We build 800 mm wide switchgear cubicles for 10 kV feeders and buy in the breakers, which cost too much and arrive late. We need our own indoor three-pole vacuum circuit breaker on a withdrawable truck.

1. Rating: 12 kV, 50 Hz, 1600 A; 31.5 kA for 4 s, 80 kA peak; withstand 42 kV and 75 kV impulse, to IEC 62271-100.
2. Cubicle contacts: six fixed round pins, 55 mm diameter. Poles are 210 mm apart and rows 275 mm, the lower row 280 mm above the rail. The breaker's contacts end 598 mm behind the front of the locking slots.
3. Cubicle: flanged wheels with 36 mm treads on a 320 mm wheelbase; locking slots for bolts 20 x 8 mm, 15 mm deep, in side faces 654 mm apart; above them a front opening that the breaker must close over a width of 638 mm, up to 637 mm above the rail; a sprung earth contact 52 mm left of centre; shutters driven at 76 to 154 mm above the rail; 58-way control plug.
4. Racking from test to service is 200 mm, by one person with our 14 mm square crank, in at most 25 turns. The contacts resist with 1500 N. Nothing may yield if someone forces the crank with 25 N m against a lock.
5. No racking while closed, or before the truck is bolted to the cubicle. No closing between positions. On the way to service, a 10 mm sideways push at the right wall must block our earthing switch.
6. Supply 220 V, at most 100 W, or 500 W in pulses under a second. Ready to close within 15 s. With no supply it must still open, and be made ready by hand.
7. At most 400 W lost at 1600 A, in 40 °C air, without a fan.
8. 20,000 operations.
9. At most 150 kg, for our lifting trolley.
10. 800 a year, at a works cost of at most €3,500.
11. We are a switchgear works. No machine here can mill a complete breaker frame, and fitters assemble with hand tools.

# The design

**What the cubicle and the fault demand**

The cubicle fixes the contacts, the travel and the depth. The fault fixes the contact force: I set 3,200 N per pole for the 80 kA peak, an estimate still to be tested. The contacts open by 11 mm, and the springs behind them give another 3 mm. A forced crank is the truck's worst load. With friction of 0.1, 25 N m / (8.75 mm x 0.29 + 12 mm x 0.1) gives 6.7 kN along the screw.

**Design decisions**

1. **Springs do the switching.** Closing takes about 40 J:
   - contact springs: 3 x (1,860 + 3,200)/2 N x 3 mm = 23 J
   - opening springs: 3 x (330 + 610)/2 N x 12 mm = 17 J

   A solenoid doing that in 50 ms would need 800 W of mechanical power alone, and 500 W is allowed. A 70 W motor can instead stretch two closing springs beforehand. They store 2 x (330 + 950)/2 N x 60 mm = 77 J. Three opening springs are stretched at each closing, so the breaker opens without a supply.

2. **The mechanism stands in front of the poles.** Under the poles there is less than 200 mm between truck and lower contacts, while a stretched closing spring is 304 mm long. So an upright box, 588 mm wide and 441 mm high, fills the front, and its back wall runs on as a low deck that carries the poles.

3. **Each pole is an epoxy tube.** On bare post insulators, the moving contact's copper link would come within about 86 mm of the earthed back wall, and 75 kV asks for about 120 mm. Standing the poles 36 mm further back would cure that, but the interrupter would still need a carrier and a chimney. The tube puts solid insulation in the gap, holds the interrupter and acts as the chimney: air enters through a 120 mm hole in the deck and leaves under the raised cap. Three identical poles share one set of moulds, which serves the cost.

4. **Copper where current is dense, aluminium where bulk is needed.** The hollow copper arms have 714 mm² (2.2 A/mm²). The moving contact connects through 50 foils of 0.2 x 70 mm, or 700 mm². At 31.5 kA they warm by about 50 K in 4 s, and by up to twice that where grooves and holes narrow them, to 520 mm² at the least outside the bolted joints. The terminal brackets need wide bolting faces and ribs. In copper the same shape would weigh 3.3 times as much, so they are cast in A356, for both mass and cost.

5. **Thirty-six sprung fingers grip each pin.** They close to 53 mm and the 55 mm pin spreads them. Garter springs standing half out of the fingers' backs would leave only about 119 mm of air between phases with the pins in, and 75 kV asks for 120 mm. So the springs lie in slots, 0.5 mm below the backs. Across these the fingers measure 84 mm, and 86 mm once the pins spread them, which leaves 210 - 86 = 124 mm. The pins stretch the two front springs from a ring of 65 mm to one of 80 mm. There each pulls with 57 N, and the pair presses each finger on its pin with 2 x 2π x 57/36 = 20 N. The two rear springs stay at 78 mm, where each pulls with 57 x 13/15 = 49 N, and the pair presses each finger on the arm with 17 N.

6. **The linkage is nearly straight when closed.** Contact and opening springs load each rocker's toe with (3,200 x 73 + 610 x 62)/93 = 2.9 kN. With lever and link at right angles, three poles would put 2.92 kN x 36 mm x 3 = 315 N m on the main shaft. Only 17° from straight, they put about 94 N m on it, after a peak near 130 N m on the way. The shaft is designed for 150 N m: at the 26 mm spline root that is 43 MPa, about a tenth of the shear yield of 42CrMo4.

7. **A chain charges the springs.** They need at most 42 N m at the cam shaft, and a 14 rpm, 30 N m gear motor drives it at 30:11. A gear pair on the same centres would need a wheel of 105 mm radius, but the cover is only 68 mm from the shaft. The chain on its wheel reaches 66 mm. At each closing the cam shaft runs 170° ahead of the chain wheel, which must first catch up and then stretch the springs over 190°. That is one full turn at 5.1 rpm, or 11.7 s. By hand, a worm does it in about 41 turns.

8. **The beam stays and the breaker moves.** Two sprung tongues lock the front beam to the cubicle, and a screw in the beam drives a bronze nut in the chassis. A single-start screw of 5 mm pitch would take 40 turns; two starts take 20. Beam and stiffener are S355, with flat bars doubling the flanges where the stiffener ends.

9. **The locks act on one bar.** A cam bar, fixed to the beam, passes through the chassis:
   - A link from the main shaft drops into its notch when the contacts close, so a closed breaker can't be racked.
   - Its ramp lifts a plate that blocks closing between positions.
   - Its stepped edge pushes the earthing lock out by 10 mm.
   - Separately, a tongue that is drawn in enters a catch on the chassis, so racking waits for both.

10. **The frame is welded sheet, bored in line.** Skins are 3 mm and plates 4 mm, which keeps the mass down. Tabs locate the four partitions. Since the frame can't be milled, a boring bar passes through it to finish the bearing seats, and 1 mm shims take up what welding leaves.

**How each family is made**

- *Frame, truck, covers, levers:* laser cut and folded. Press tools for large sheets don't pay at 800 a year.
- *Contact fingers:* 216 per breaker, 172,800 a year, so they are stamped.
- *Tubes, sleeves, drive rods:* epoxy gelled under pressure, the tubes and rods round metal inserts. The tube's cores have 0.5° of draft.
- *Terminal brackets:* gravity die cast with 2° of draft; their contact faces are milled.
- *Fascia, buttons, flags:* injection moulded ABS.
- *Cam, follower roller, latches, journals:* case-hardened 16MnCr5, for 20,000 operations.
- *Interrupters:* alumina, copper and stainless parts, brazed shut in a vacuum furnace.

**Bought parts**

Gear motor, chain, needle bearings, one-way clutches, disc springs, hydraulic buffer, 220 V coils, switches, counter, control plug, hose and fasteners.

**Order of assembly**

1. Weld, bore and coat the frame; press in the bearings and fit the backstop.
2. Bolt in the buffer, hold rockers and levers in place and push the main shaft through; hook on the opening springs.
3. Fit motor, worm, cam shaft and chain.
4. Fit holding latch, half-shaft and releases, then the closing springs.
5. Build each pole on the bench, bolt it to the deck and pin it to its rocker.
6. Fit switches, flags and control board.
7. Build the finger contacts on their arms and bolt these to the poles.
8. Bolt on the finished truck with four M12, then fit guards and cover. Half a turn of a pole's rod eye sets its spring travel by 0.5 mm.

**Check against the brief**

1. *Rating:* to be tested. With the pins in, about 124 mm of air between bare phases exceeds the 120 mm for 75 kV, still by a thin margin. The earth shoe is 35 mm wide and keeps (35 - 10) x 15 = 375 mm² at its screws. The full fault current warms it there by some 50 K x (700/375)² = 174 K at constant resistance, and by little over 200 K as hot copper resists more, which is far from melting. At 25 mm wide it would keep only 225 mm² and could come near 1,000 K, close to melting; a much thicker one would meet the ribs under the frame. Its fault heating needs a test too.
2. *Cubicle contacts:* met, on the 210 x 275 mm grid, 280 mm above the rail and 598 mm deep.
3. *Cubicle fit:* met: 36 mm treads on 320 mm, tongues 14 mm into the slots, front 638 x 637 mm, earth shoe 52 mm left, shutter brackets at 76 to 154 mm, 58-way control plug.
4. *Racking:* met, 200 mm in 20 turns; 1,500 N takes 5.6 N m. Forced crank: to be tested; I estimate 260 MPa where the beam's stiffener ends and 3.35 kN x 294 mm / 3,340 mm³ = 295 MPa beside the screw housing, against 355 MPa yield. The locks, above all the tongues' 8 x 8 mm tails, have still to be worked out.
5. *Interlocks:* met but for two open points. A closed breaker can still creep about 3 mm, and the earthing lock is fully out only after about 25 mm of racking; the buyer must allow both, or the notch and steps must change.
6. *Supply and readiness:* met by calculation, 220 V x 0.4 A = 88 W of 100 W, 368 W of 500 W in the coils' pulses, and 11.7 s of 15 s; the motor's starting pulse must be asked of its maker; opening and charging by hand are provided.
7. *Losses:* to be tested. The allowance of 45 micro-ohms a pole gives 3 x 1,600² x 45 x 10⁻⁶ = 345.6 W of 400 W. The joints' resistances and the heating in 40 °C air without a fan need working out first.
8. *20,000 operations:* to be tested.
9. *Mass:* met. The budget is 130 kg; adding up parts and wiring gives about 134 kg of the 150 kg allowed.
10. *Cost:* not costed; to be priced against €3,500 before release. Shared pole moulds, cast aluminium brackets, laser-cut sheet and a bought drive serve it.
11. *Shop limits:* met. The frame is bored, reamed and tapped, not milled. The press fits need a hand press; for the rest, fitters need only hand tools.

Three trade-offs need early tests. The cam holds the load for an estimated 8 to 11 ms at closing, and the half-shaft needs about 6 ms of that to catch the latch. The closing springs hang on reduced wire loops, simple but highly stressed; like the opening springs' loops, at about 1,100 MPa, they need a fatigue sum before the test. After closing, the cam shaft overruns, and a slipping backstop must let it settle back.

design.py (build123d, millimetres) builds the pieces and their assembly, and ends with product, the parts list, where each made piece names the folder of its shop programs. Its other words: bodies: what moves as one, the first standing still; joins: how the copies of a body hold; joints: a tree, each at 0 in the pose drawn; stops: copies that meet at the end of a range; loops: pins that close a linkage; couples: gears, screws, belts and cables; followers: pushed along until they touch; rolls: how it runs on the floor; springs: their two ends; order: each copy with the way it comes from, and how far; show: about six seconds of the product at work; along: threaded on before the wire is fixed; yearly: how many are made in a year; spec: the ratings, loads, sizes and flows of such a product; drives: what moves each axis; tools: tool points with their payload; harnesses: wires and cables with their ends, holds and runs, cut to length; fills: oil, gas, sand, potting or vacuum in a vessel, not drawn. Part 1 of 8:

FILE: design.py
"""Withdrawable three-pole vacuum circuit breaker, 12 kV, 1600 A, 31.5 kA: contacts closed, springs discharged, truck at the test position."""
import math

from build123d import *

# x = 0 is the middle pole, y = 0 the face of the truck's beam, z = 0 the floor under the wheel flanges.
# A pair of numbers is a place (y, z) in the side view, and angles there run from +y toward +z.


def arm(centre, length, angle):
    return centre[0] + length * math.cos(math.radians(angle)), centre[1] + length * math.sin(math.radians(angle))


def heading(start, end):
    return math.degrees(math.atan2(end[1] - start[1], end[0] - start[0])) % 360


def swung(point, centre, angle):
    return arm(centre, math.dist(centre, point), heading(centre, point) + angle)


def seen_from(centre, point):
    return point[0] - centre[0], point[1] - centre[1]


def knuckle(a, reach_a, b, reach_b):
    """The pin that joins a lever about a to a link from b, on the right of the line from a to b."""
    span = math.dist(a, b)
    return arm(a, reach_a, heading(a, b) - math.degrees(math.acos((reach_a**2 + span**2 - reach_b**2) / (2 * reach_a * span))))


O = (0, 0)
SIDES = (-1, 1)
RIGHT, LEFT, BACK, FRONT, UP, DOWN = (1, 0, 0), (-1, 0, 0), (0, 1, 0), (0, -1, 0), (0, 0, 1), (0, 0, -1)
PRESS = 0.05  # interference of a turned seat in a reamed hole
FINE_PRESS = 0.03  # of a ground seat, a spring pin or a wrapped bush
CUP_PRESS = 0.02  # of a drawn-cup needle bearing or clutch: seat N6
RACE, NEEDLE_PLAY = 0.005, 0.03  # its ground raceway is h5, so far under size, and its needles stand so far over size
RUN = 0.06  # play of a machined running fit
LEAD = 0.5  # chamfer on the ends of shafts and the mouths of bores
SHAFT_LEAD = 3  # chamfer on the ends of the main shaft and the cam shaft
RELIEF_W = 1  # undercut between a ground seat and its shoulder

# Faces that meet the 800 cubicle
RAIL_Z = 4
POLE_PITCH = 210
POLES = (-POLE_PITCH, 0, POLE_PITCH)
ARM_SPACING = 275
LOWER_ARM_Z = RAIL_Z + 280
UPPER_ARM_Z = LOWER_ARM_Z + ARM_SPACING
TONGUE_Y, TONGUE_T, TONGUE_H = 10, 8, 20
DEPTH = TONGUE_Y + 598
HEIGHT = RAIL_Z + 637
FRONT_HALF = 319
RACK_TRAVEL = 200
FIXED_CONTACT_D = 55

# Truck
TRUCK_T = 3
TRUCK_HALF = 298
TRUCK_FRONT, TRUCK_REAR = 30, 400
TRUCK_TOP = 46
SEAT_BAR_X = (244, 280)
BEAM_HALF = 326
STIFFENER_HALF, STIFFENER_HOLES = 148, [(s * 80, -18) for s in SIDES]
BEAM_FLAT_X, BEAM_FLAT_W, BEAM_FLAT_T = (90, 240), 10, 4
WHEEL_D, WHEEL_FLANGE_D = 36, 44
WHEEL_Z = WHEEL_FLANGE_D / 2
WHEEL_YS = (55, 375)
AXLE_D, AXLE_PILOT_D, WHEEL_BUSH_D, AXLE_KEY = 20, 13, 23, 8
SCREW_Z = RAIL_Z + 21.5
BEAM_FLATS = [(TRUCK_FRONT - 0.5 - BEAM_FLAT_W / 2, s * (TRUCK_TOP - TRUCK_T - SCREW_Z - BEAM_FLAT_T / 2)) for s in SIDES]
SCREW_D, SCREW_PITCH, SCREW_STARTS = 20, 5, 2  # 20 turns from test to service
SCREW_ROOT_D, SCREW_TAIL_D, SCREW_SQUARE, THREAD_START = 14.5, 14, 14, 24
NUT_LENGTH = 36
NUT_SCREWS = [(x, z) for x in (-16, 16) for z in (-10, 10)]
NUT_BRACKET_X, NUT_BRACKET_REAR, NUT_BRACKET_TOP, JAW_T = (-35, 73), 126, 44, 8
STOP_RING_Y, STOP_PIN_D = TRUCK_FRONT + TRUCK_T + NUT_LENGTH + RACK_TRAVEL, 5
HOUSING_BOLTS = (-30, 30)
TAIL_SCREWS = (-68, 42)
TAIL_SCREW_Z = 30
TONGUE_TIP, TONGUE_SHOULDER, TONGUE_GUIDE_X = 341, 175, 125
TONGUE_TRAVEL = 17
TONGUE_TAIL, TONGUE_CATCH_X, TONGUE_CATCH_T, TONGUE_CATCH_H = 122, 118, 6, 22  # a tongue that is 1 short of home enters its catch
BLADE_X, BLADE_Z, BLADE_T = (164, 210), 14, 3
HANDLE_X, HANDLE_SPAN, HANDLE_D = 231, 88, 8
HANDLE_BEND = (12, 17, 23, 32)  # radius, straight leg, slanted leg, its angle
HANDLE_LEGS = (HANDLE_X - HANDLE_SPAN / 2, HANDLE_X + HANDLE_SPAN / 2)
CAM_BAR_X = (25, 69)
CAM_BAR_T = 8
CAM_BAR_SCREW_X = 59
RAMP_X, RAMP_YS, RAMP_H, RAMP_ANGLE = 36.7, (47, 243), 7.2, 40  # lifts the truck lock plate between test and service
LOCK_LINK_W, LOCK_LINK_TIP = 12, 13
LOCK_PLAY, LOCK_CLEAR = 2.6, 1  # of the link in its notch, toward mid travel and away from it; the ramp blocks closing within 2.2
EARTH_LOCK_TRAVEL, EARTH_LOCK_LEAD, LOCK_BAR_T = 10, 13, 2.5  # each ramp begins so far behind its rod, and meets it one turn of the crank from test
LOCK_ROD_YS, LOCK_ROD_Z = (96, 286), SCREW_Z
LOCK_ROD_BORE = 10.3  # each rod runs at its tip and in the chassis side, lined up on a mandrel for welding; the guide between only steadies it
LOCK_ROD_TIPS = [CAM_BAR_X[1] - k * EARTH_LOCK_TRAVEL for k in (2, 1)]  # each rod climbs a step of its own
ROD_GUIDE_X, CAM_GUIDE_Y, CAM_GUIDE_T = CAM_BAR_X[1] + 1, 312, 5
LOCK_GUIDE_X, LOCK_CLIP_X = 215, 250
SHELF_X, SHELF_YS, SHELF_Z, SHELF_T = (158, 217), (128, 246), 21.5, 1.5
SWITCH_CAM_Y, SWITCH_CAM_HALF, SWITCH_CAM_T, SWITCH_CAM_SCREWS = 350, 12, 10, (44, 57)
POSITION_SWITCH_YS = (SWITCH_CAM_Y, SWITCH_CAM_Y - RACK_TRAVEL)  # test, service: the one cam presses each only at its own end of the travel
PLUNGER_Z, PLUNGER_TRAVEL = 16, 4
POSITION_SWITCH_X = CAM_BAR_X[1] + 8
POSITION_SWITCH_SCREWS = (22, 52)
EARTH_SHOE_X, EARTH_SLOT_W = -52, 38  # the cubicle's earthing contact comes in through the rear notch, and runs in a slot of the floor
EARTH_SHOE_W, EARTH_SHOE_T = 35, 15  # 375 mm2 at the screws for the fault current
EARTH_SOLE_Y, EARTH_SOLE_LENGTH, EARTH_SOLE_Z, EARTH_RAMP_ANGLE = 125, RACK_TRAVEL + 40, 2, 30
EARTH_PAD_YS, EARTH_PAD_W, EARTH_PAD_LENGTH, EARTH_PAD_T = [142 + 54 * k for k in range(4)], 54, 26, 9
EARTH_PAD_TOP = EARTH_SOLE_Z + EARTH_SHOE_T + EARTH_PAD_T
EARTH_SHOE_SCREWS = [(EARTH_SHOE_X, y) for y in EARTH_PAD_YS]

# Frame
SKIN, PLATE = 3, 4
FRAME_HALF, CHEEK_X = 294, 290
FLOOR_Z, DECK_Z, SHOULDER_Z, FRAME_TOP = 50, 120, 272, 491
LIP_Y, WALL_Y, KNEE_Y, APRON_Y = 9.5, 164, 218, 396
WALL_PATH = [(APRON_Y, FLOOR_Z), (APRON_Y, DECK_Z), (KNEE_Y, DECK_Z), (WALL_Y, SHOULDER_Z), (WALL_Y, FRAME_TOP), (11, FRAME_TOP)]
SLOPE = heading((WALL_Y, SHOULDER_Z), (KNEE_Y, DECK_Z))
PARTITIONS = (-179, -47, 47, 179)
TRIP_BAY, DRIVE_BAY = sum(PARTITIONS[:2]) / 2, sum(PARTITIONS[2:]) / 2
BAY_HALF = (PARTITIONS[3] - PARTITIONS[2] + PLATE) / 2  # over both partitions
PADS = [(x, y) for x in (-260, 260) for y in (70, 345)]  # four M12 on 520 x 275
FLOOR_TABS, WALL_TAB, TAB_W = (75, 220), 380, 30  # locate the partitions for welding
BAY_SHIM, CROSS_FLOAT = 1, 0.8  # what spans a bay is shimmed to suit the welded and painted frame, or floats so far each way
BAY_SPAN = (PLATE - BAY_HALF + BAY_SHIM, BAY_HALF - PLATE)
BORING_HOLE_D = 28  # a line-boring bar of 25 runs through both cheeks to the cam shaft's seats
ROD_RELIEF_W, ROD_RELIEF_DEPTH = 60, 8  # in the partitions under the outer drive rods
ROCKER_LUGS = (-241, -31, 31, 241)
LEFT_CHEEK_HOLES = [(46, z) for z in (164, 213, 263, 403)] + [(120, z) for z in (238, 279, 367, 403)]  # tapped for options
HAND_HOLES = [(30, 86, 70, 160), (78, 143, 295, 430), (30, 86, 70, 135)]  # in the partitions, beside the releases, the auxiliary switch and the motor
LOOM_HOLE, LOOM_HOLE_D = (142, 464), 30
FLOOR_HOLE, FLOOR_HOLE_D = (256, 124), 30  # the plug of the truck's loom passes it
EARTH_SCREW, EARTH_WASHER_T, LUG_T = (95, 470), 0.6, 1  # the toothed washer cuts through the paint
BOSS_HALF, END_FLOAT = 6.8, 0.2  # the bearing bosses locate their shafts, over shims that are picked to suit the bay
SHUTTER_Y, SHUTTER_Z = (267, TONGUE_Y + 433), (RAIL_Z + 76, RAIL_Z + 154)
SHUTTER_SCREWS = [(283, 105), (353, 105)]

# Shield, strips and cover
GUARD_T = 2
SHIELD_Y = 66
SHIELD_SCREWS = [(302, 507), (302, 622)]
SHIELD_FOOT_SCREWS = [(x, 82) for x in (-205, 0, 205)]
STRIP_SCREWS = [(80, 109), (80, 414)]
COVER_Y, COVER_T = 8, 1.5
COVER_SCREWS = [(-276, 65), (276, 65)]
COVER_LIP, COVER_HOOKS, COVER_HOOK_W, COVER_HOOK_DROP = 10, (-235, 0, 235), 30, 6  # the top lip hooks into slots of the roof
COVER_HOOK_Y = COVER_Y + 18
FASCIA_Y, FASCIA_HALF, FASCIA_Z, FASCIA_WALL, FASCIA_RECESS = -4, 187, (62, 489), 2.5, 0.4
FASCIA_SCREWS = [(x, z) for x in (-168, 168) for z in (90, 300, 474)]
BUTTON_X, BUTTON_Z, BUTTON_W, BUTTON_H, BUTTON_TRAVEL = 70, 275, 37, 32, 6.5
BUTTON_FLANGE = (BUTTON_W + 4, BUTTON_H + 4)  # it runs in a well behind the fascia, which keeps the button square over its whole travel
RATING_PLATE, WARNING_PLATE = (-136, 124), (158, 124)

# Control plug
ELBOW = (-154, 40, 512)  # middle of its mouth
LOOM_EXIT_X = -114
PLUG, PLUG_TILT = (-10, 33.5, 542), 7
PLUG_PIVOT, PLUG_NECK = (95, 38), (-20, 61)
HOSE_D, HOSE_PITCH = 34, 7
HOSE_BENDS = [(-205, 512, 150), (-288, 541, 38), (-288, 598, 28), (-160, 588, 400)]

# Poles
POLE_Y = 307
TUBE_BORE_R, TUBE_FLAT, TUBE_TOP, TUBE_RIM_R = 68, 56, 615, 77.5
CORE_DRAFT = 0.5  # of both cores of the tube; the upper one slides along its flat
CATCH_DROP, CATCH_W, CATCH_H, BARB = 8, 6, 7, 0.8  # a window in each side lug takes a hook of the dust cap
SKIRT_R, SKIRT_Z = 51, (176, 226)  # lengthens the creepage path inside the tube
FOOT_HALF, FOOT_DEPTH_HALF, FOOT_TOP = 77, 82, 160
FOOT_SCREWS = [(x, y) for x in (-62, 62) for y in (-53, 64)]
STAY_Z = 430
SEAT_D, SEAT_T, SEAT_COUNTERBORE = 75, 24, 11
SEAT_FACE = TUBE_FLAT + SEAT_T
SEAT_SCREWS, SEAT_POCKET_D = [(x, z) for x in (-15, 15) for z in (-15, 20)], 18.5
TULIP_LENGTH, FINGER_PAIRS, FINGER_T = 50, 18, 3
TULIP_Y = DEPTH - TULIP_LENGTH
GARTERS, GARTER_R, GARTER_D, FINGER_BACK_R = (5.5, 13.5, 36.5, 44.5), 39, 5, 42  # the springs lie below the fingers' backs, which leaves more air between phases
GARTER_WIRE = 1.1
STAR_PLATES, STAR_T = (19, 25.5), 2
SLEEVE_FLANGE, SLEEVE_RING_GAP = 3, 1.6  # an O-ring 50 x 2 presses the sleeve home, so that the arm bears on its seat alone
ARM_LENGTH, ARM_BORE = TULIP_Y + 15 - POLE_Y - SEAT_FACE, 46
# Interrupter and drive rod
CONTACT_GAP, WIPE = 11, 3
CONTACT_Z, CONTACT_D, CONTACT_T, CUP_H = 445, 66, 4, 22
CUP_BASE, CUP_BORE, SUPPORT_D, SUPPORT_SEAT = 6, 50, 30, 3.5
CUP_SLOTS, CUP_SLOT_W, CUP_SLOT_ANGLE, CUP_SLOT_FLOOR, CUP_SLOT_EXIT = 6, 2, 20, 17, 17  # each saw cut runs a quarter turn round the wall
DISC_SLIT_R = 18
ENVELOPE_Z, ENVELOPE_H, END_CAP_H, END_CAP_T = 362, 140, 7, 1.5
SEAL_RING_R, SEAL_RING_H, SEAL_RING_T = 47.2, 7, 0.8
LEDGE_H, SHIELD_R, SHIELD_SKIRT, SHIELD_H = 44, 43.3, 10, 82  # the vapour shield stands on a ledge well below the arc
BOTTLE_BOTTOM, BOTTLE_TOP = ENVELOPE_Z - SEAL_RING_H - END_CAP_H, ENVELOPE_Z + ENVELOPE_H + SEAL_RING_H + END_CAP_H
UPPER_BRACKET_Z = BOTTLE_TOP + 8
BELLOWS_Z, BELLOWS_LENGTH = BOTTLE_BOTTOM + END_CAP_T, 56
STEM_D, STEM_Z, STEM_THREAD = 32, 300, 41
STEM_INSERT_D, STEM_INSERT_LENGTH = 18, 24
CLAMP_BOLTS = [(x, y) for x in (-19, 19) for y in (-13.5, 16)]  # they press the link onto the stem clamp, which carries the current
GUIDE_PIN = (0, -26)  # keys the stem guide to the lower bracket
FLEX_FOILS, FOIL_T = 50, 0.2
FLEX_T, FLEX_W, FLEX_Z = FLEX_FOILS * FOIL_T, 70, 252  # the domed heads under it stay over 120 from earthed metal
FLEX_YS, FLEX_R = (26, -52, 54), (STEM_Z - FLEX_Z) / 2 - FLEX_T
LOWER_BRACKET_LEVELS, CASTING_STOCK = (FLEX_Z + FLEX_T - LOWER_ARM_Z, BOTTLE_BOTTOM - 6 - LOWER_ARM_Z), 1.5
FLEX_SCREW_Y, FLEX_PLATE_W, FLEX_PLATE_T = 42, 24, 4
FLEX_SCREWS = [(x, FLEX_SCREW_Y) for x in (-26, 0, 26)]
SPRING_CUP_Z, DISC_STACK_Z, STUD_Z, ROD_TOP = 116, 132, 196, 240
EYE_THREAD, EYE_PITCH, EYE_NUT, EYE_DEPTH = 10, 1, (16, 5), 14  # half a turn of the rod eye sets the wipe by 0.5, over 1.5 each way
PLUNGER_FOOT_Z, PLUNGER_ROOM = SPRING_CUP_Z - 6, WIPE + 2
DISC_BORE, DISC_D, DISC_STACK_LENGTH = 16.3, 31.5, 32.4  # sixteen discs in series, 39.2 free: 1860 N as the contacts touch, 3200 N after the wipe

# Main shaft and pole linkage
MAIN, ROCKER, ROCKER_BORE = (141, 176), (234, 86), 16
MAIN_HALF, MAIN_CLIP_X = 245, 235.5
SPLINE_D, SPLINE_ROOT_D, SPLINE_W = 30, 26, 6  # ISO 14, 6 x 26 x 30
SLEEVE_D = 35
LEVER_T, LINK_T, ROD_T = 5, 4, 3
LEVER_GAP, ROLLER_GAP = 25, 16
PIN_D, PIN_HOLE, ROLLER_D = 10, 10.03, 20
LINK_GRIP, ROLLER_GRIP, ANCHOR_GRIP, ROD_GRIP = 35.5, 26.5, 17.6, 6.4
POLE_LEVER, POLE_LINK = 36, 57
TOE = (MAIN[0], 84)
HEEL = (POLE_Y, ROCKER[1] + (CONTACT_GAP + WIPE) / 2)
KNEE = knuckle(MAIN, POLE_LEVER, TOE, POLE_LINK)
ROCKER_SWING = 2 * heading(ROCKER, HEEL)
OPEN_ANGLE = heading(MAIN, KNEE) - heading(MAIN, knuckle(MAIN, POLE_LEVER, swung(TOE, ROCKER, -ROCKER_SWING), POLE_LINK))
OPENING_SPRING_PIN, OPENING_SPRING_TOP = (172, 78), 205
OPENING_SPRING_D, OPENING_WIRE, OPENING_COILS, OPENING_FREE_LENGTH, HOOK_TAB_ANGLE = 22, 4, 19, 108, 252
OPENING_SPRING_LENGTH = OPENING_SPRING_TOP - OPENING_SPRING_PIN[1] + (PIN_D + OPENING_WIRE) / 2
HOOK_SCREWS = [arm((WALL_Y, SHOULDER_Z), down, SLOPE) for down in (28, 44)]
LEVER_ANGLE = 197  # the forward levers swing evenly about the horizontal
SIGNAL_CRANK = 32
SWITCH_CRANK_X, LOCK_CRANK_X, FLAG_CRANK_X = -192.5, 33.5, 74
LATCH_X, CAM_X = -89, 98

# Closing drive
CAM = (78, 315)
CAM_SHAFT_D, CAM_SHAFT_FLATS, CAM_SLEEVE_D = 22, 18, 30
CAM_SHAFT_X = (27, 199)
# The cam shaft runs forward freely in a one-way bearing, and overruns the discharged position by 60 to 80 degrees. The bearing's sleeve slips backward in a
# sprung collar at 20 N m, so the springs draw the shaft back to within about 20 degrees, and the cam cannot swing onto its roller
BACKSTOP_W, BRAKE_D, BRAKE_FLANGE = 30, 44, 2.5
BRAKE_X, BRAKE_W, BRAKE_ARM, BRAKE_EAR, BRAKE_SLIT, BRAKE_LUG_T = 61, 13, 36, 11, 3, 8
BRAKE_STACK = (8.2, 18, 7.4)  # six discs in series, 9 free: about 1200 N, set with a torque wrench on the sleeve
CAM_T, CRANK_T, CRANK_THROW = 12, 13, 30
CHARGED, LIFT_START, LIFT_END = 190, 195, 290  # turn of the cam from the discharged position; its crest then waits for the holding latch
LIFT_RATES = [(LIFT_START, 1.3), (205, 2), (224, 2), (233, 0.72), (LIFT_END, 0.78)]  # quick through the gap and slow through the wipe
FOLLOWER, FOLLOWER_ARM, DRIVE_LINK = (147, 273), 68, 95
DRIVE_PIN = arm(MAIN, 45, LEVER_ANGLE)
CAM_ROLLER = knuckle(FOLLOWER, FOLLOWER_ARM, DRIVE_PIN, DRIVE_LINK)
CLOSING_SPRINGS = (0, 226)
CLOSING_SPRING_D, CLOSING_WIRE, CLOSING_COILS, CLOSING_FREE_LENGTH = 48, 6.5, 24, 221
CLOSING_LOOP_D = 32.5  # mean; reduced loops keep their bending stress under half the strength of the wire
SPRING_ROLLER_D, SPRING_ROLLER_HALF, SPRING_GROOVE_W = 20, 5, 8
ANCHOR = (38, 66)
SPRING_LINE = heading(ANCHOR, CAM)
CRANK_PIN = arm(CAM, -CRANK_THROW, SPRING_LINE)
CLOSING_SPRING_FOOT = arm(ANCHOR, -(PIN_D + CLOSING_WIRE) / 2, SPRING_LINE)
CLOSING_SPRING_LENGTH = math.dist(CLOSING_SPRING_FOOT, CRANK_PIN) + (SPRING_ROLLER_D + CLOSING_WIRE) / 2
FINGER_X, CHAIN_X, DOG_X, DRIVE_WHEEL_X, DRIVE_WHEEL_T = 120, 133, 146.8, 150, 8
CHAIN_PITCH, CHAIN_ROLLER_D, CHAIN_LINKS = 12.7, 8.5, 44  # ISO 606, 08B-1
BIG_TEETH, SMALL_TEETH, SPROCKET_T = 30, 11, 7
CHAIN_WHEEL_BORE, MOTOR_SHAFT_BORE = CAM_SLEEVE_D + RUN, 20.03  # their shafts are raceways
MOTOR_SHAFT, MOTOR = (46, 174.7), (52, 101)  # the chain has 0.4 of slack
MOTOR_SCREWS = [(24, 100), (80, 75), (24, 193), (66, 193)]
WORM_X, WORM_DISTANCE = 157, 31.5
WORM_Z = MOTOR_SHAFT[1] + WORM_DISTANCE
WORM_MODULE, WORM_STARTS, WORM_TEETH, WORM_HELIX = 1.5, 2, 30, -10  # left-handed, so that the crank charges clockwise
WORM_BOX_HALF, WORM_HEXAGON, WORM_HEXAGON_Z = 32, 10, (37, 46)
WORM_CLIPS = (33.9, 34.5)  # in front and behind, where a shim ring takes the thrust
WORM_BOX_SCREWS = [(-25, -27), (25, -27), (0, 45)]
DOG_ANGLE, DOG_RADIUS, DOG_NOSE = 69, 35, 52
DOG = arm(CAM, DOG_RADIUS, DOG_ANGLE)
DOG_EAR, DOG_SPRING_X, DOG_SPRING_ANGLE, DOG_SPRING_LENGTH = (0, 10), 139.5, DOG_ANGLE + 120, 26
DOG_PIN = swung((DOG[0] + DOG_EAR[0], DOG[1] + DOG_EAR[1]), DOG, DOG_ANGLE)
DOG_SPRING = arm(DOG_PIN, -1.8, DOG_SPRING_ANGLE)
DOG_ANCHOR = arm(DOG_SPRING, DOG_SPRING_LENGTH - 2.3, DOG_SPRING_ANGLE)
RELEASE_BAR = arm(CAM, 48, 400 - CHARGED)  # frees the dog 6 degrees past dead centre and 4 before the latch

# Latches and releases
CROSS_SHAFT_D, BUSH_D = 14, 18
CLOSE_SHAFT, HALF_SHAFT, LATCH_SHAFT = (45, 252), (62, 255), (112, 235)
STOP_ROLLER_RADIUS, STOP_ROLLER_D, STOP_ROLLER_W = 34, 17, 8
CLOSE_LATCH_X, LATCH_FILLET = DRIVE_WHEEL_X + DRIVE_WHEEL_T + END_FLOAT + STOP_ROLLER_W / 2, 1
CLOSE_LATCH_ANGLE = heading(CLOSE_SHAFT, CAM) - math.degrees(math.asin(STOP_ROLLER_RADIUS / math.dist(CLOSE_SHAFT, CAM)))
STOP_ROLLER = arm(CAM, STOP_ROLLER_RADIUS, CLOSE_LATCH_ANGLE - 90 + CHARGED)
LATCH_ROLLER_ANGLE, SOLE_ANGLE = 170, 77  # the roller presses on the latch in that direction
LATCH_ROLLER, BUFFER_ROLLER = arm(MAIN, 45, LATCH_ROLLER_ANGLE), arm(MAIN, -36, LEVER_ANGLE)
OVERLIFT, OVERTRAVEL = 2, 3  # the cam takes the latch roller 1.6 past closed, of which play and twist lose 0.6, and a bar stops it
STOP_BAR = swung(arm(LATCH_ROLLER, PIN_D + 1 + CROSS_SHAFT_D / 2, LATCH_ROLLER_ANGLE + 70), MAIN, OVERTRAVEL)
BUFFER_Y, BUFFER_STROKE, BUFFER_BOLT_R = 175, 5, 19  # it brakes only the last 4 of the contact gap
BUFFER_BOLTS = [arm(O, BUFFER_BOLT_R, 90 * k) for k in range(4)]
BUFFER_TOP = swung(BUFFER_ROLLER, MAIN, -OPEN_ANGLE)[1] - ROLLER_D / 2 + BUFFER_STROKE
TRIP_ANGLE, TRIP_SWING, CLOSE_SWING = 17, 21, 18  # the half-shaft lets go after 9 degrees, the closing latch after 5
LATCH_LAND = 24  # this arc on the tail of the open latch keeps the half-shaft turned, so that nothing knocks it aside at closing
PADDLE_T, SHAFT_FLAT, FLAP_DROP = 2, 6, 10  # a push tip meets its flap 5 short of the core, where 5 A pull with 16 N and 14 N trip
RELEASES, RELEASE_Y, RELEASE_Z, RELEASE_STROKE = (-156, -117, -69), 38, 208, 20  # two overcurrent releases and the opening coil
RELEASE_HEIGHT, RELEASE_SPRING_LENGTH, RELEASE_REACH = 64, 35, 22
# Each solenoid is a C-frame round a wound bobbin, with a fixed core at the head and a guide cup at the foot
YOKE_HALF, YOKE_T, YOKE_LIP, RELEASE_WEB = 16, 3, 11.5, 17.5
CORE_D, CORE_DEPTH, CUP_FLANGE = 15, 13, (19, 1.5)
RIVET_D, RIVET_BORE, RIVET_HEAD = 9, 5, (11, 1)
ARMATURE_D, ARMATURE_TAIL_D, AIR_GAP = 12, 6, 0.3
RESIDUAL_GAP = 0.2  # a brass shim keeps the armature from sticking to the core
WINDING_D, BOBBIN_WALL, BOBBIN_FLANGE = (17.2, 25.4), 0.8, 1.2
WRAP_T, TAB_BLOCK_T = 0.4, 2.4
COIL_TAB, COIL_TAB_SHANK, COIL_TAB_PITCH, COIL_TAB_R = (6.3, 0.8, 9), 2.5, 11, 17.5  # DIN 46244 blades: wide, thick, long
COIL_TABS = [(s * COIL_TAB_PITCH / 2, COIL_TAB_R) for s in SIDES]
TAB_BLOCK_Z = 2 * YOKE_T + BOBBIN_FLANGE - RELEASE_HEIGHT - TAB_BLOCK_T
OVERCURRENT_AMPS, OVERCURRENT_TURNS, OVERCURRENT_WIRE = 5, 500, 0.6
PUSH_ROD_D, PUSH_ROD_THREAD, PUSH_TIP_LENGTH = 4, 7, 14
RELEASE_SCREWS, RELEASE_SPARE_HOLES = [(-7, -10), (7, -10), (0, -28)], [(-7, -46), (7, -46)]
RELEASE_BRACKET_SCREWS = [(61, 198), (61, 182)]
RELEASE_POST, RELEASE_POST_H = (-59, 25), 40  # for an optional fourth release
CLOSING_COIL, CLOSING_STROKE = (PARTITIONS[2] + PLATE / 2 + YOKE_HALF, 52, 217), 11
CLOSING_COIL_LENGTH, CLOSING_COIL_W, CLOSING_COIL_SPRING_LENGTH, CLOSING_REACH = 48, 26, 20, 11
CLOSING_COIL_SCREWS = [(62, 210), (90, 224)]  # to each side of the coil, 2 clear of its winding
CLOSING_TAB_Z = 2 * YOKE_T + 4 - CLOSING_COIL_LENGTH
RETURN_SPRING_LENGTH, LOOP_ON_PIN, LOOP_ON_WEB, LOOP_HOLES = 38, 2.4, 1.1, 3.3  # how far a loop lies behind its pin or web, and the holes beside the web
AXLE_SEAT_D, AXLE_SEAT_DEPTH = 8, 6.5  # shoulder screws carry the latch's axle
LATCH_EAR, LATCH_SPRING_X, LATCH_WIRE, LATCH_SPRING_LENGTH = (LATCH_SHAFT[0] + 17, LATCH_SHAFT[1]), LATCH_X + 11, 1.6, 54
LATCH_SPRING = (LATCH_EAR[0], LATCH_EAR[1] - 2 - LATCH_WIRE / 2)
LATCH_ANCHOR = (LATCH_EAR[0], LATCH_EAR[1] + LATCH_SPRING_LENGTH - 4 - LATCH_WIRE)
LATCH_STOP, LATCH_BUMPER = (75, 226.6), (10, 18, 10)  # the tail falls onto dead rubber 1.3 degrees past the catch, 2 before the horn would strike

# Closing interlocks: two plates slide on partition C
PADDLE_PIN_D, PADDLE_PIN_X = 5, (27, 66)
PADDLE_PIN = (CLOSE_SHAFT[0] - SHAFT_FLAT + PADDLE_PIN_D / 2, 230)
LOCK_FACE = CLOSE_SHAFT[0] - SHAFT_FLAT - 0.4
PLATE_GUIDES, GUIDE_D, GUIDE_LENGTH, GUIDE_FLANGE = [(45, 160), (45, 210)], 8, 10, 2.5
CLOSED_LOCK_X, CLOSED_LOCK_LIFT, CLOSED_LOCK_EAR = 41.8, 8.5, (85, 166)
TRUCK_LOCK_X, TRUCK_LOCK_LIFT, TRUCK_LOCK_EAR = RAMP_X - ROD_T / 2, 7.5, (62, 140)
LOCK_FOOT_W = 10

# Indication and control
FLAG_SHAFT, FLAG_R, FLAG_ARC = (60, 412), 55, (136, 200)
FLAG_SHAFT_D = 10
SPRING_FLAG_X, SPRING_FLAG_HUB = (86, 132), 3.5  # how far the hub reaches past the finger
FLAG_CLIPS = (PARTITIONS[1] - 3.2, SPRING_FLAG_X[0] - 1.2, FINGER_X + SPRING_FLAG_HUB + 0.2, PARTITIONS[3] + 2.2)
FLAG_ROD = (arm(MAIN, SIGNAL_CRANK, LEVER_ANGLE), arm(FLAG_SHAFT, 42, -13))
AUX_SWITCH, AUX_TABS, WAFER_PITCH = (75, 365), (16, 33), 7.2
AUX_SWITCH_SCREWS = [(-20, 22), (20, -22)]
SWITCH_ROD = (arm(MAIN, -SIGNAL_CRANK, LEVER_ANGLE), arm(AUX_SWITCH, 24, 48))
LOCK_LINK_X, LOCK_LINK_Y = LOCK_CRANK_X - ROD_T - 0.2, FLAG_ROD[0][0]
COUNTER_Z, COUNTER_BACK = 350, 30
COUNTER_SCREWS, COUNTER_BRACKET_SCREWS = (-7, 9), [(44, COUNTER_Z), (56, COUNTER_Z)]
COUNTER_ARM, COUNTER_LINK_X, COUNTER_LINK_D, COUNTER_LINK_WIRE = (20, COUNTER_Z), 26, 4.2, 0.5
COUNTER_LINK = (arm(FLAG_SHAFT, 41, 256), arm(COUNTER_ARM, 22, 115))
COUNTER_LOOP_R = (COUNTER_LINK_D - COUNTER_LINK_WIRE) / 2
FLAG_WEB = (1, 3)
FLAG_SHELF, FLAG_SWING = (-14.8, 11.2), 30  # front and top of the spring flag's shelf, and its turn when the springs are charged
SHELF_WALL, SHELF_DRAFT = 2, 1
STRIKER_X, STRIKER_T, STRIKER_SCREWS = (133, 174), 1.5, (140, 163)
LIMIT_SWITCH, LIMIT_SWITCH_W, LIMIT_SWITCH_HALF = (54, 444), 10.3, 8
LIMIT_BUTTON_Z, LIMIT_BUTTON_PROUD, LIMIT_BUTTON_PRESSED = -8, 2.5, 1.7  # they switch within 1.2
LIMIT_SWITCH_SCREWS, LIMIT_SETTING = [(5, 11), (-5, -11)], 1.5  # slots set the switches to stop the motor past dead centre
TRAY_SCREWS = [(50, 278), (50, 457)]
BOARD, BOARD_SIZE, BOARD_T, STANDOFF = (66, 368), (84, 156), 1.6, 8
BOARD_SCREWS = [(y, z) for y in (-37, 37) for z in (-73, 0, 73)]
CONTROL_VOLTS, SOCKET_U = 220, 26
# The height of each socket's first pin, and its nets: A and B come in, P and N leave a bridge, L is the live end of its load
BOARD_SOCKETS = {
    "J1": (70.5, ["FREE", "READY", "READY", "HOLD", *(f"CLOSE_{end}" for end in "APBNLL"), *(f"LOCK_{end}" for end in "APBN")]),
    "J2": (-4.5, [f"{circuit}_{end}" for circuit in ("OPEN", "MOTOR") for end in "APBNLLL"]),
}
BOARD_WAYS = [(net, f"{socket}.{k}") for socket, (_, nets) in BOARD_SOCKETS.items() for k, net in enumerate(nets, 1)]
BOARD_PINS = {net: [pin for name, pin in BOARD_WAYS if name == net] for net, _ in BOARD_WAYS}
TERMINAL_SCREWS = [(54, 395), (132, 395)]
TIE_MOUNT_H = 4.5
# Return springs: x, the end on the lever, and the way to the anchor pin: half-shaft, closing latch, spring flag, both lock plates
RETURN_SPRINGS = [
    (-57, (HALF_SHAFT[0] - SHAFT_FLAT + LOOP_ON_WEB, 272), 180),
    (57, (CLOSE_SHAFT[0] - SHAFT_FLAT - PADDLE_T - LOOP_ON_WEB, 237), 0),
    (171, (FLAG_SHAFT[0] + 21, FLAG_SHAFT[1] + FLAG_SHELF[1] + LOOP_ON_WEB), 270),
    *((x - 4.5, (y, z + LOOP_ON_PIN), 270) for x, (y, z) in ((CLOSED_LOCK_X, CLOSED_LOCK_EAR), (TRUCK_LOCK_X, TRUCK_LOCK_EAR))),
]
SPRING_ANCHORS = [arm(end, RETURN_SPRING_LENGTH - LOOP_ON_PIN, way) for _, end, way in RETURN_SPRINGS]
STOP_PIN_Z = 283  # a pin before and a pin behind each paddle
TRIP_STOPS, CLOSE_STOPS = ([(y - SHAFT_FLAT - PADDLE_T - 2, STOP_PIN_Z), swung((y - SHAFT_FLAT + 2, STOP_PIN_Z), (y, z), -swing)] for (y, z), swing in ((HALF_SHAFT, TRIP_SWING), (CLOSE_SHAFT, CLOSE_SWING)))
FLAG_STOP = (FLAG_SHAFT[0] + 13, FLAG_SHAFT[1] + FLAG_SHELF[1] - SHELF_WALL - 2.2)  # under the shelf


# Sketches. Along X they are drawn in (y, z), along Y in (x, z), along Z in (x, y).


def corner(before, here, after):
    """Start, middle and end of the arc that rounds a corner (u, v, radius)."""
    a, b, c = (Vector(*p[:2]) for p in (before, here, after))
    back, on = (a - b).normalized(), (c - b).normalized()
    half = math.radians(back.get_angle(on)) / 2
    reach = here[2] / math.tan(half)
    return [b + back * reach, b + (back + on).normalized() * (here[2] / math.sin(half) - here[2]), b + on * reach]


def outline(*points):
    """A closed outline; a third number rounds that corner."""
    corners = [corner(points[k - 1], p, points[(k + 1) % len(points)]) if len(p) > 2 and p[2] else [Vector(*p[:2])] for k, p in enumerate(points)]
    with BuildSketch() as sketch:
        with BuildLine():
            for here, following in zip(corners, corners[1:] + corners[:1]):
                if len(here) == 3:
                    ThreePointArc(*here)
                if (following[0] - here[-1]).length > 1e-6:
                    Line(here[-1], following[0])
        make_face()
    return sketch.sketch


def chamfered(points, size, *corners):
    """The points of an outline, with the corners at those places in the list cut off."""
    cut_off, result = {k % len(points) for k in corners}, []
    for k, p in enumerate(points):
        result += [arm(p, size, heading(p, other)) for other in (points[k - 1], points[(k + 1) % len(points)])] if k in cut_off else [p]
    return result


def rect(u0, u1, v0, v1, r=0):
    return outline((u0, v0, r), (u1, v0, r), (u1, v1, r), (u0, v1, r))


def window(centre, wide, high, r=0):
    return rect(centre[0] - wide / 2, centre[0] + wide / 2, centre[1] - high / 2, centre[1] + high / 2, r)


def hexagon(flats):
    return outline(*(arm(O, flats / math.sqrt(3), 60 * k) for k in range(6)))


def lever(*eyes):
    """The outline round eyes (u, v, radius), listed anticlockwise."""
    pairs = list(zip(eyes, eyes[1:] + eyes[:1]))
    normals = [heading(a, b) - math.degrees(math.acos((a[2] - b[2]) / math.dist(a[:2], b[:2]))) for a, b in pairs]
    with BuildSketch() as sketch:
        with BuildLine():
            for k, (a, b) in enumerate(pairs):
                CenterArc(a[:2], a[2], normals[k - 1], (normals[k] - normals[k - 1]) % 360)
                Line(arm(a, a[2], normals[k]), arm(b, b[2], normals[k]))
        make_face()
    return sketch.sketch


def sector(inner, outer, start, end):
    with BuildSketch() as sketch:
        with BuildLine():
            for r in (inner, outer):
                CenterArc(O, r, start, end - start)
            for angle in (start, end):
                Line(arm(O, inner, angle), arm(O, outer, angle))
        make_face()
    return sketch.sketch


def sheet_faces(path, t, r):
    """Both faces of a sheet that lies on the left of the path, with the radii of its bends."""
    near, far = [], []
    for k, p in enumerate(path):
        into, out = heading(*path[max(k - 1, 0):][:2]), heading(*path[min(k, len(path) - 2):][:2])
        bend = (out - into + 180) % 360 - 180
        near.append((*p, bend and r + t * (bend > 0)))
        far.append((*arm(p, t / math.cos(math.radians(bend / 2)), into + bend / 2 + 90), bend and r + t * (bend < 0)))
    return near, far


def folded(t, *path, r=None):
    """The section of a folded sheet; the inside radius is one thickness unless given."""
    near, far = sheet_faces(path, t, r or t)
    return outline(*near, *far[::-1])


def spline_section(play=0.0):
    with BuildSketch() as sketch:
        Circle((SPLINE_ROOT_D + play) / 2)
        with PolarLocations(SPLINE_ROOT_D / 2, 6):
            Rectangle(SPLINE_W, SPLINE_W + play)
        Circle((SPLINE_D + play) / 2, mode=Mode.INTERSECT)
    return sketch.sketch


def two_flats(d, flats):
    with BuildSketch() as sketch:
        Circle(d / 2)
        Rectangle(flats, 2 * d, mode=Mode.INTERSECT)
    return sketch.sketch


def cam_shaft_hole():
    return two_flats(CAM_SHAFT_D + 0.1, CAM_SHAFT_FLATS + 0.1)


# Features of the part that is being built, each between two levels along an axis

SKETCH_PLANES = {"X": (Plane.YZ, RIGHT), "Y": (Plane.XZ, BACK), "Z": (Plane.XY, UP)}
LATHE_PLANES = {"X": (Plane.YX, Axis.X), "Y": (Plane.XY, Axis.Y), "Z": (Plane.XZ, Axis.Z)}


def pad(axis, sketch, start, end, mode=Mode.ADD):
    plane, way = SKETCH_PLANES[axis]
    extrude(Pos(Vector(way) * min(start, end)) * (plane * sketch), abs(end - start), dir=way, mode=mode)


def cut(axis, sketch, start, end):
    pad(axis, sketch, start, end, Mode.SUBTRACT)


def taper(axis, first, start, last, end, mode=Mode.ADD):
    plane, way = SKETCH_PLANES[axis]
    loft([Pos(Vector(way) * level) * (plane * sketch) for sketch, level in ((first, start), (last, end))], ruled=True, mode=mode)


def drafted(axis, sketch, start, end, angle=0.6):
    """Narrows from start toward end, to leave its mould."""
    taper(axis, sketch, start, Face(sketch.wire().offset_2d(-abs(end - start) * math.tan(math.radians(angle)), Kind.INTERSECTION)), end)


def cutter_corners(part, axis, radius):
    """Rounds the inside corners that run along the mill's axis."""
    fillet([edge for edge in part.edges().filter_by(axis) if sum(edge in face.edges() for face in part.faces()) == 2 and edge.is_interior], radius)


def boss(axis, d, start, end, spots=(O,), mode=Mode.ADD):
    with BuildSketch() as circles:
        with Locations(*spots):
            Circle(d / 2)
    pad(axis, circles.sketch, start, end, mode)


def drill(axis, d, start, end, spots=(O,)):
    boss(axis, d, start, end, spots, Mode.SUBTRACT)


def spin(axis, sketch, mode=Mode.ADD, centre=(0, 0, 0)):
    """Revolves a section drawn in (radius, level)."""
    plane, line = LATHE_PLANES[axis]
    revolve(Pos(centre) * (plane * sketch), Axis(centre, line.direction), mode=mode)


def stepped(axis, start, *steps, bore=0, lead=0):
    """From the level start, each step is (diameter, level at which it ends); lead chamfers both ends."""
    points, level = [(bore / 2, start)], start
    for d, end in steps:
        points += [(d / 2, level), (d / 2, end)]
        level = end
    points.append((bore / 2, level))
    spin(axis, outline(*chamfered(points, lead, *([1, -2] if lead else []), *([0, -1] if lead and bore else []))))


def turned(axis, start, *steps, bore=0):
    stepped(axis, start, *steps, bore=bore, lead=LEAD)


def groove(axis, d, start):
    """For the DIN 6799 clip of that size, which lies from start onward."""
    spin(axis, rect(d / 2, d, start - 0.03, start + E_CLIPS[d][1] + 0.03), Mode.SUBTRACT)


def relief(axis, d, shoulder, toward):
    """A round undercut beside a shoulder, for the grinding wheel to run out; the seat lies toward that side."""
    spin(axis, Pos(d / 2, shoulder + toward * RELIEF_W / 2) * Face(Wire.make_circle(RELIEF_W / 2)), Mode.SUBTRACT)


def shaft_lead(d, face, inward):
    """A cone on the end of a shaft along x, which picks up the plates and sleeves that it is pushed through."""
    spin("X", outline((d / 2 - SHAFT_LEAD, face), (d / 2 + SHAFT_LEAD, face), (d / 2 + SHAFT_LEAD, face + 2 * inward * SHAFT_LEAD)), Mode.SUBTRACT)


def around(centre, spots):
    return [(centre[0] + u, centre[1] + v) for u, v in spots]


# Standard parts

CAP_HEADS = {3: (5.5, 2.5), 4: (7, 3), 5: (8.5, 4), 6: (10, 5), 8: (13, 6), 10: (16, 8), 12: (18, 10), 16: (24, 14)}  # head, key
PAN_HEADS = {2.9: (5.5, 2.4), 3: (5.6, 2.4), 4: (8, 3.1), 5: (9.5, 3.7), 6: (12, 4.6)}  # across, high
BUTTON_HEADS = {8: (14, 4.4, 5)}  # across, high, key
HEXAGONS = {3: (5.5, 2, 2.4), 4: (7, 2.8, 3.2), 5: (8, 3.5, 4.7), 6: (10, 4, 5.2), 8: (13, 5.3, 6.8), 12: (18, 7.5, 10.8)}  # flats, head, nut
LOCK_NUTS, WELD_NUTS = {3: (5.2, 4), 6: (9.4, 7)}, {6: (11, 5), 8: (14, 6.5)}  # across, high
TOOTHED_WASHER = (6.4, 11, 0.7)  # pressed flat
SMALL_WASHER = (4.3, 8, 0.5)
WASHERS = {3: (3.2, 7, 0.5), 4: (4.3, 9, 0.8), 6: (6.4, 12, 1.6), 8: (8.4, 16, 1.6), 10: (10.5, 20, 2), 12: (13, 24, 2.5)}
SPRING_WASHERS = {6: (6.4, 14, 1.5), 8: (8.4, 18, 2), 10: (10.5, 23, 2.5), 12: (13, 29, 3), 16: (17, 39, 4)}  # DIN 6796, pressed flat
CIRCLIPS = {12: (11.5, 1, 2, 3.4), 30: (28.6, 1.5, 3.5, 5)}  # groove, thickness, width of ring and of lugs
E_CLIPS = {4: (9, 0.7), 8: (16, 1), 12: (23, 1.3)}


def cap_screw(d, length):
    with BuildPart() as screw:
        stepped("Z", -length, (d, 0), (CAP_HEADS[d][0], d))
        cut("Z", hexagon(CAP_HEADS[d][1]), 0.45 * d, d)
    return screw.part


def pan_screw(d, length):
    across, high = PAN_HEADS[d]
    with BuildPart() as screw:
        spin("Z", outline((0, -length), (d / 2, -length), (d / 2, 0), (across / 2, 0), (across / 2, high, high / 2), (0, high)))
        cut("Z", window(O, d, d / 5), high / 2, high)
        cut("Z", window(O, d / 5, d), high / 2, high)
    return screw.part


def button_screw(d, length):
    """ISO 7380."""
    across, high, key = BUTTON_HEADS[d]
    with BuildPart() as screw:
        spin("Z", outline((0, -length), (d / 2, -length), (d / 2, 0), (across / 2, 0), (across / 2, high, 0.85 * high), (0, high)))
        cut("Z", hexagon(key), 0.3 * high, high)
    return screw.part


def hex_bolt(d, length):
    with BuildPart() as bolt:
        pad("Z", hexagon(HEXAGONS[d][0]), 0, HEXAGONS[d][1])
        boss("Z", d, -length, 0)
    return bolt.part


def nut(d):
    with BuildPart() as hex_nut:
        pad("Z", hexagon(HEXAGONS[d][0]), 0, HEXAGONS[d][2])
        drill("Z", d, 0, HEXAGONS[d][2])
    return hex_nut.part


def lock_nut(d):
    """With a nylon insert."""
    collar, high = LOCK_NUTS[d]
    with BuildPart() as hex_nut:
        add(nut(d))
        stepped("Z", HEXAGONS[d][2], (collar, high), bore=d)
    return hex_nut.part


def weld_nut(d):
    """DIN 929."""
    flats, high = WELD_NUTS[d]
    with BuildPart() as hex_nut:
        pad("Z", hexagon(flats), 0, high)
        drill("Z", d, 0, high)
    return hex_nut.part


def ring(bore, outside, length, axis="Z", lead=0):
    with BuildPart() as tube:
        stepped(axis, 0, (outside, length), bore=bore, lead=lead)
    return tube.part


def washer(d):
    return ring(*WASHERS[d])


def spring_washer(d):
    return ring(*SPRING_WASHERS[d])


def o_ring(bore, cord):
    with BuildPart() as rubber:
        Torus((bore + cord) / 2, cord / 2)
    return rubber.part


def spring_pin(d, length):
    """ISO 8752, squeezed into its drilled hole."""
    with BuildPart() as pin:
        pad("Z", sector(0.3 * d, (d + FINE_PRESS) / 2, 50, 400), 0, length)
    return pin.part


def e_clip(d):
    outside, thick = E_CLIPS[d]
    with BuildPart() as clip:
        stepped("Z", 0, (outside, thick), bore=d)
        cut("Z", rect(0, outside, -0.32 * d, 0.32 * d), 0, thick)
    return clip.part


def circlip(d):
    """DIN 471."""
    bore, thick, wide, lug = CIRCLIPS[d]
    span = math.degrees(2 * lug / bore)
    with BuildPart() as clip:
        pad("Z", sector(bore / 2, bore / 2 + wide, 8, 352), 0, thick)
        for start in (8, 352 - span):
            pad("Z", sector(bore / 2, bore / 2 + lug, start, start + span), 0, thick)
        drill("Z", 0.4 * lug, 0, thick, [arm(O, (bore + lug) / 2, s * (8 + span / 2)) for s in SIDES])
    return clip.part


def coil(outside, wire, length):
    """A coil spring at its fitted length."""
    return ring(outside - 2 * wire, outside, length)


def hooked_coil(outside, wire, length, loop=None):
    """A tension spring, drawn as far as its fitted length goes: to the middle of the wire in each loop."""
    mean = outside - wire
    loop = loop or mean
    with BuildPart() as spring:
        boss("Z", outside, loop - wire / 2, length - loop + wire / 2)
        drill("Z", mean - wire, 0, length)
        boss("Z", 0.9 * wire, loop / 2, length - loop / 2, [((mean + loop) / 4, 0)])
        with Locations((0, 0, loop / 2), (0, 0, length - loop / 2)):
            Torus(loop / 2, wire / 2, rotation=(90, 0, 0))
        boss("Z", 2 * outside, 0, length, mode=Mode.INTERSECT)
    return spring.part

# Truck


def make_chassis():
    half, t, bend = TRUCK_HALF, TRUCK_T, 2 * TRUCK_T
    slot = [EARTH_SHOE_X + s * EARTH_SLOT_W / 2 for s in SIDES]
    with BuildPart() as pan:
        pad("Y", folded(t, (-SEAT_BAR_X[1], TRUCK_TOP), (-half, TRUCK_TOP), (-half, RAIL_Z), (half, RAIL_Z), (half, TRUCK_TOP), (SEAT_BAR_X[1], TRUCK_TOP)), TRUCK_FRONT + bend, TRUCK_REAR - bend)
        pad("X", folded(t, (TRUCK_FRONT, TRUCK_TOP), (TRUCK_FRONT, RAIL_Z), (TRUCK_REAR, RAIL_Z), (TRUCK_REAR, TRUCK_TOP)), bend - half, half - bend)
        for y in (TRUCK_FRONT, TRUCK_REAR - t):
            pad("Y", rect(-half, half, RAIL_Z + bend, TRUCK_TOP, 2), y, y + t)
        drill("X", AXLE_PILOT_D, -half, half, [(y, WHEEL_Z) for y in WHEEL_YS])
        drill("X", LOCK_ROD_BORE, half - t, half, [(y, LOCK_ROD_Z) for y in LOCK_ROD_YS])
        drill("X", 5, -half, t - half, [(130, 23), (160, 23)])
        drill("X", 8, half - t, half, [(323, 28)])
        drill("Z", 24, RAIL_Z, RAIL_Z + t, PADS)  # for the key
        cut("Z", rect(*slot, EARTH_SOLE_Y - 5, TRUCK_REAR + bend, 3), RAIL_Z, RAIL_Z + t)
        drill("Z", 4, RAIL_Z, RAIL_Z + t, [(POSITION_SWITCH_X + x, y) for x in POSITION_SWITCH_SCREWS for y in POSITION_SWITCH_YS])
        for opening in ((-235, -100, 105, 370), (-15, 55, 135, 295), (90, 160, 185, 295)):  # service openings
            cut("Z", rect(*opening, 15), RAIL_Z, RAIL_Z + t)
        front, rear = (TRUCK_FRONT, TRUCK_FRONT + t), (TRUCK_REAR - t, TRUCK_REAR)
        drill("Y", SCREW_D + 2, *front, [(0, SCREW_Z)])
        drill("Y", 5.5, *front, around((0, SCREW_Z), NUT_SCREWS))
        cut("Y", window((sum(CAM_BAR_X) / 2, SCREW_Z), CAM_BAR_X[1] - CAM_BAR_X[0] + 0.6, CAM_BAR_T + 0.6), *front)
        cut("Y", rect(RAMP_X - 3, RAMP_X + 3, SCREW_Z, SCREW_Z + CAM_BAR_T / 2 + RAMP_H + 1, 1), *front)
        for s in SIDES:  # for the lock blades and the tongue catches
            cut("Y", window((s * sum(BLADE_X) / 2, BLADE_Z + BLADE_T / 2), BLADE_X[1] - BLADE_X[0] + 1.2, BLADE_T + 1.6), *front)
            cut("Y", window((s * TONGUE_CATCH_X, SCREW_Z), TONGUE_CATCH_T + 0.3, TONGUE_CATCH_H + 0.3), *front)
        drill("Y", SCREW_TAIL_D + 3, *rear, [(0, SCREW_Z)])
        drill("Y", 6.6, *rear, [(TAIL_SCREWS[0], TAIL_SCREW_Z)])
        drill("Y", 6, *rear, [(TAIL_SCREWS[1], TAIL_SCREW_Z), (248, 38)])
        drill("Y", 13, *rear, [(s * 152, 27) for s in SIDES])
        drill("Y", 8, *rear, [(s * x, 25) for s in SIDES for x in (178, 199)])
        cut("Y", rect(*slot, 0, 16), TRUCK_REAR - 2 * bend, TRUCK_REAR)
    return pan.part


def make_seat_bar():
    """Carries two of the frame's pads; drawn on the right"""
    with BuildPart() as bar:
        pad("Z", rect(*SEAT_BAR_X, TRUCK_FRONT + TRUCK_T, TRUCK_REAR - TRUCK_T), -TRUCK_T / 2, TRUCK_T / 2)
        drill("Z", 13, -TRUCK_T, TRUCK_T, PADS)
        cut("Z", lever((SEAT_BAR_X[0] - 1, FLOOR_HOLE[1], 13), (*FLOOR_HOLE, 13)), -TRUCK_T, TRUCK_T)
    return bar.part


def make_wheel():
    bore, tread, flange, width = WHEEL_BUSH_D / 2, WHEEL_D / 2, WHEEL_FLANGE_D / 2, BEAM_HALF - TRUCK_HALF
    with BuildPart() as wheel:
        spin("Z", outline((bore, 0.3 + LEAD), (bore + LEAD, 0.3), (flange, 0.3), (flange, 5, 1), (tread, 7), (tread, width - 1), (tread - 1, width), (14, width), (14, 21), (bore, 21)))
    return wheel.part


def make_wheel_axle():
    """Its pilot sits in the chassis wall; a key in its head holds it while the nut is tightened."""
    with BuildPart() as axle:
        stepped("Z", -19, (12, -5.4), (9.5, -2.7), (AXLE_PILOT_D - RUN, 0), (AXLE_D - RUN, 21.3), (27, 25), lead=1)
        cut("Z", hexagon(AXLE_KEY), 18, 25)
    return axle.part


def make_beam():
    with BuildPart() as beam:
        pad("X", folded(TRUCK_T, (TRUCK_FRONT, TRUCK_TOP), (0, TRUCK_TOP), (0, RAIL_Z + 1), (TRUCK_FRONT, RAIL_Z + 1)), TRUCK_T - BEAM_HALF, BEAM_HALF - TRUCK_T)
        for x in (s * (leg - TONGUE_TRAVEL / 2) for s in SIDES for leg in HANDLE_LEGS):
            cut("Y", window((x, SCREW_Z), TONGUE_TRAVEL + HANDLE_D, HANDLE_D + 1, HANDLE_D / 2), 0, TRUCK_T)
        drill("Y", SCREW_D + 0.3, 0, TRUCK_T, [(0, SCREW_Z)])
        drill("Y", 9, 0, TRUCK_T, [(x, SCREW_Z) for x in HOUSING_BOLTS])
        drill("Y", 5.5, 0, TRUCK_T, [(CAM_BAR_SCREW_X, SCREW_Z)])
    return beam.part


def make_beam_stiffener():
    half, reach = STIFFENER_HALF, -28
    with BuildPart() as channel:
        pad("X", folded(TRUCK_T, (reach, RAIL_Z), (0, RAIL_Z), (0, TRUCK_TOP), (reach, TRUCK_TOP)), -half, half)
        for s in SIDES:
            cut("Z", outline((s * half, -7), (s * half, reach), (s * (half - 25), reach)), RAIL_Z, TRUCK_TOP)
        drill("Y", SCREW_D + 0.3, -TRUCK_T, 0, [(0, SCREW_Z)])
        drill("Y", 9, -TRUCK_T, 0, [(x, SCREW_Z) for x in HOUSING_BOLTS])
        drill("Y", 5.5, -TRUCK_T, 0, [(CAM_BAR_SCREW_X, SCREW_Z)])
        drill("Z", 6, RAIL_Z, RAIL_Z + TRUCK_T, STIFFENER_HOLES)
    return channel.part


def make_beam_flat():
    """Doubles the edge of a flange where the stiffener ends, for the thrust of a forced crank"""
    half = (BEAM_FLAT_X[1] - BEAM_FLAT_X[0]) / 2
    with BuildPart() as flat:
        pad("X", window(O, BEAM_FLAT_W, BEAM_FLAT_T), -half, half)
    return flat.part


def make_beam_end():
    with BuildPart() as plate:
        pad("X", rect(0, TRUCK_FRONT, -20.5, 20.5, 5), -TRUCK_T / 2, TRUCK_T / 2)
        cut("X", window((TONGUE_Y + TONGUE_T / 2, 0), TONGUE_T + 0.4, TONGUE_H + 0.4), -TRUCK_T, TRUCK_T)
    return plate.part


def make_tongue_guide():
    with BuildPart() as plate:
        pad("X", rect(TRUCK_T, TRUCK_FRONT - 2, -17.5, 17.5, TRUCK_T), -TRUCK_T / 2, TRUCK_T / 2)
        cut("X", window((TONGUE_Y + TONGUE_T / 2, 0), TONGUE_T + 0.4, TONGUE_T + 0.4), -TRUCK_T, TRUCK_T)
        for spot in BEAM_FLATS:
            cut("X", window(spot, BEAM_FLAT_W + 1, BEAM_FLAT_T + 1), -TRUCK_T, TRUCK_T)
    return plate.part
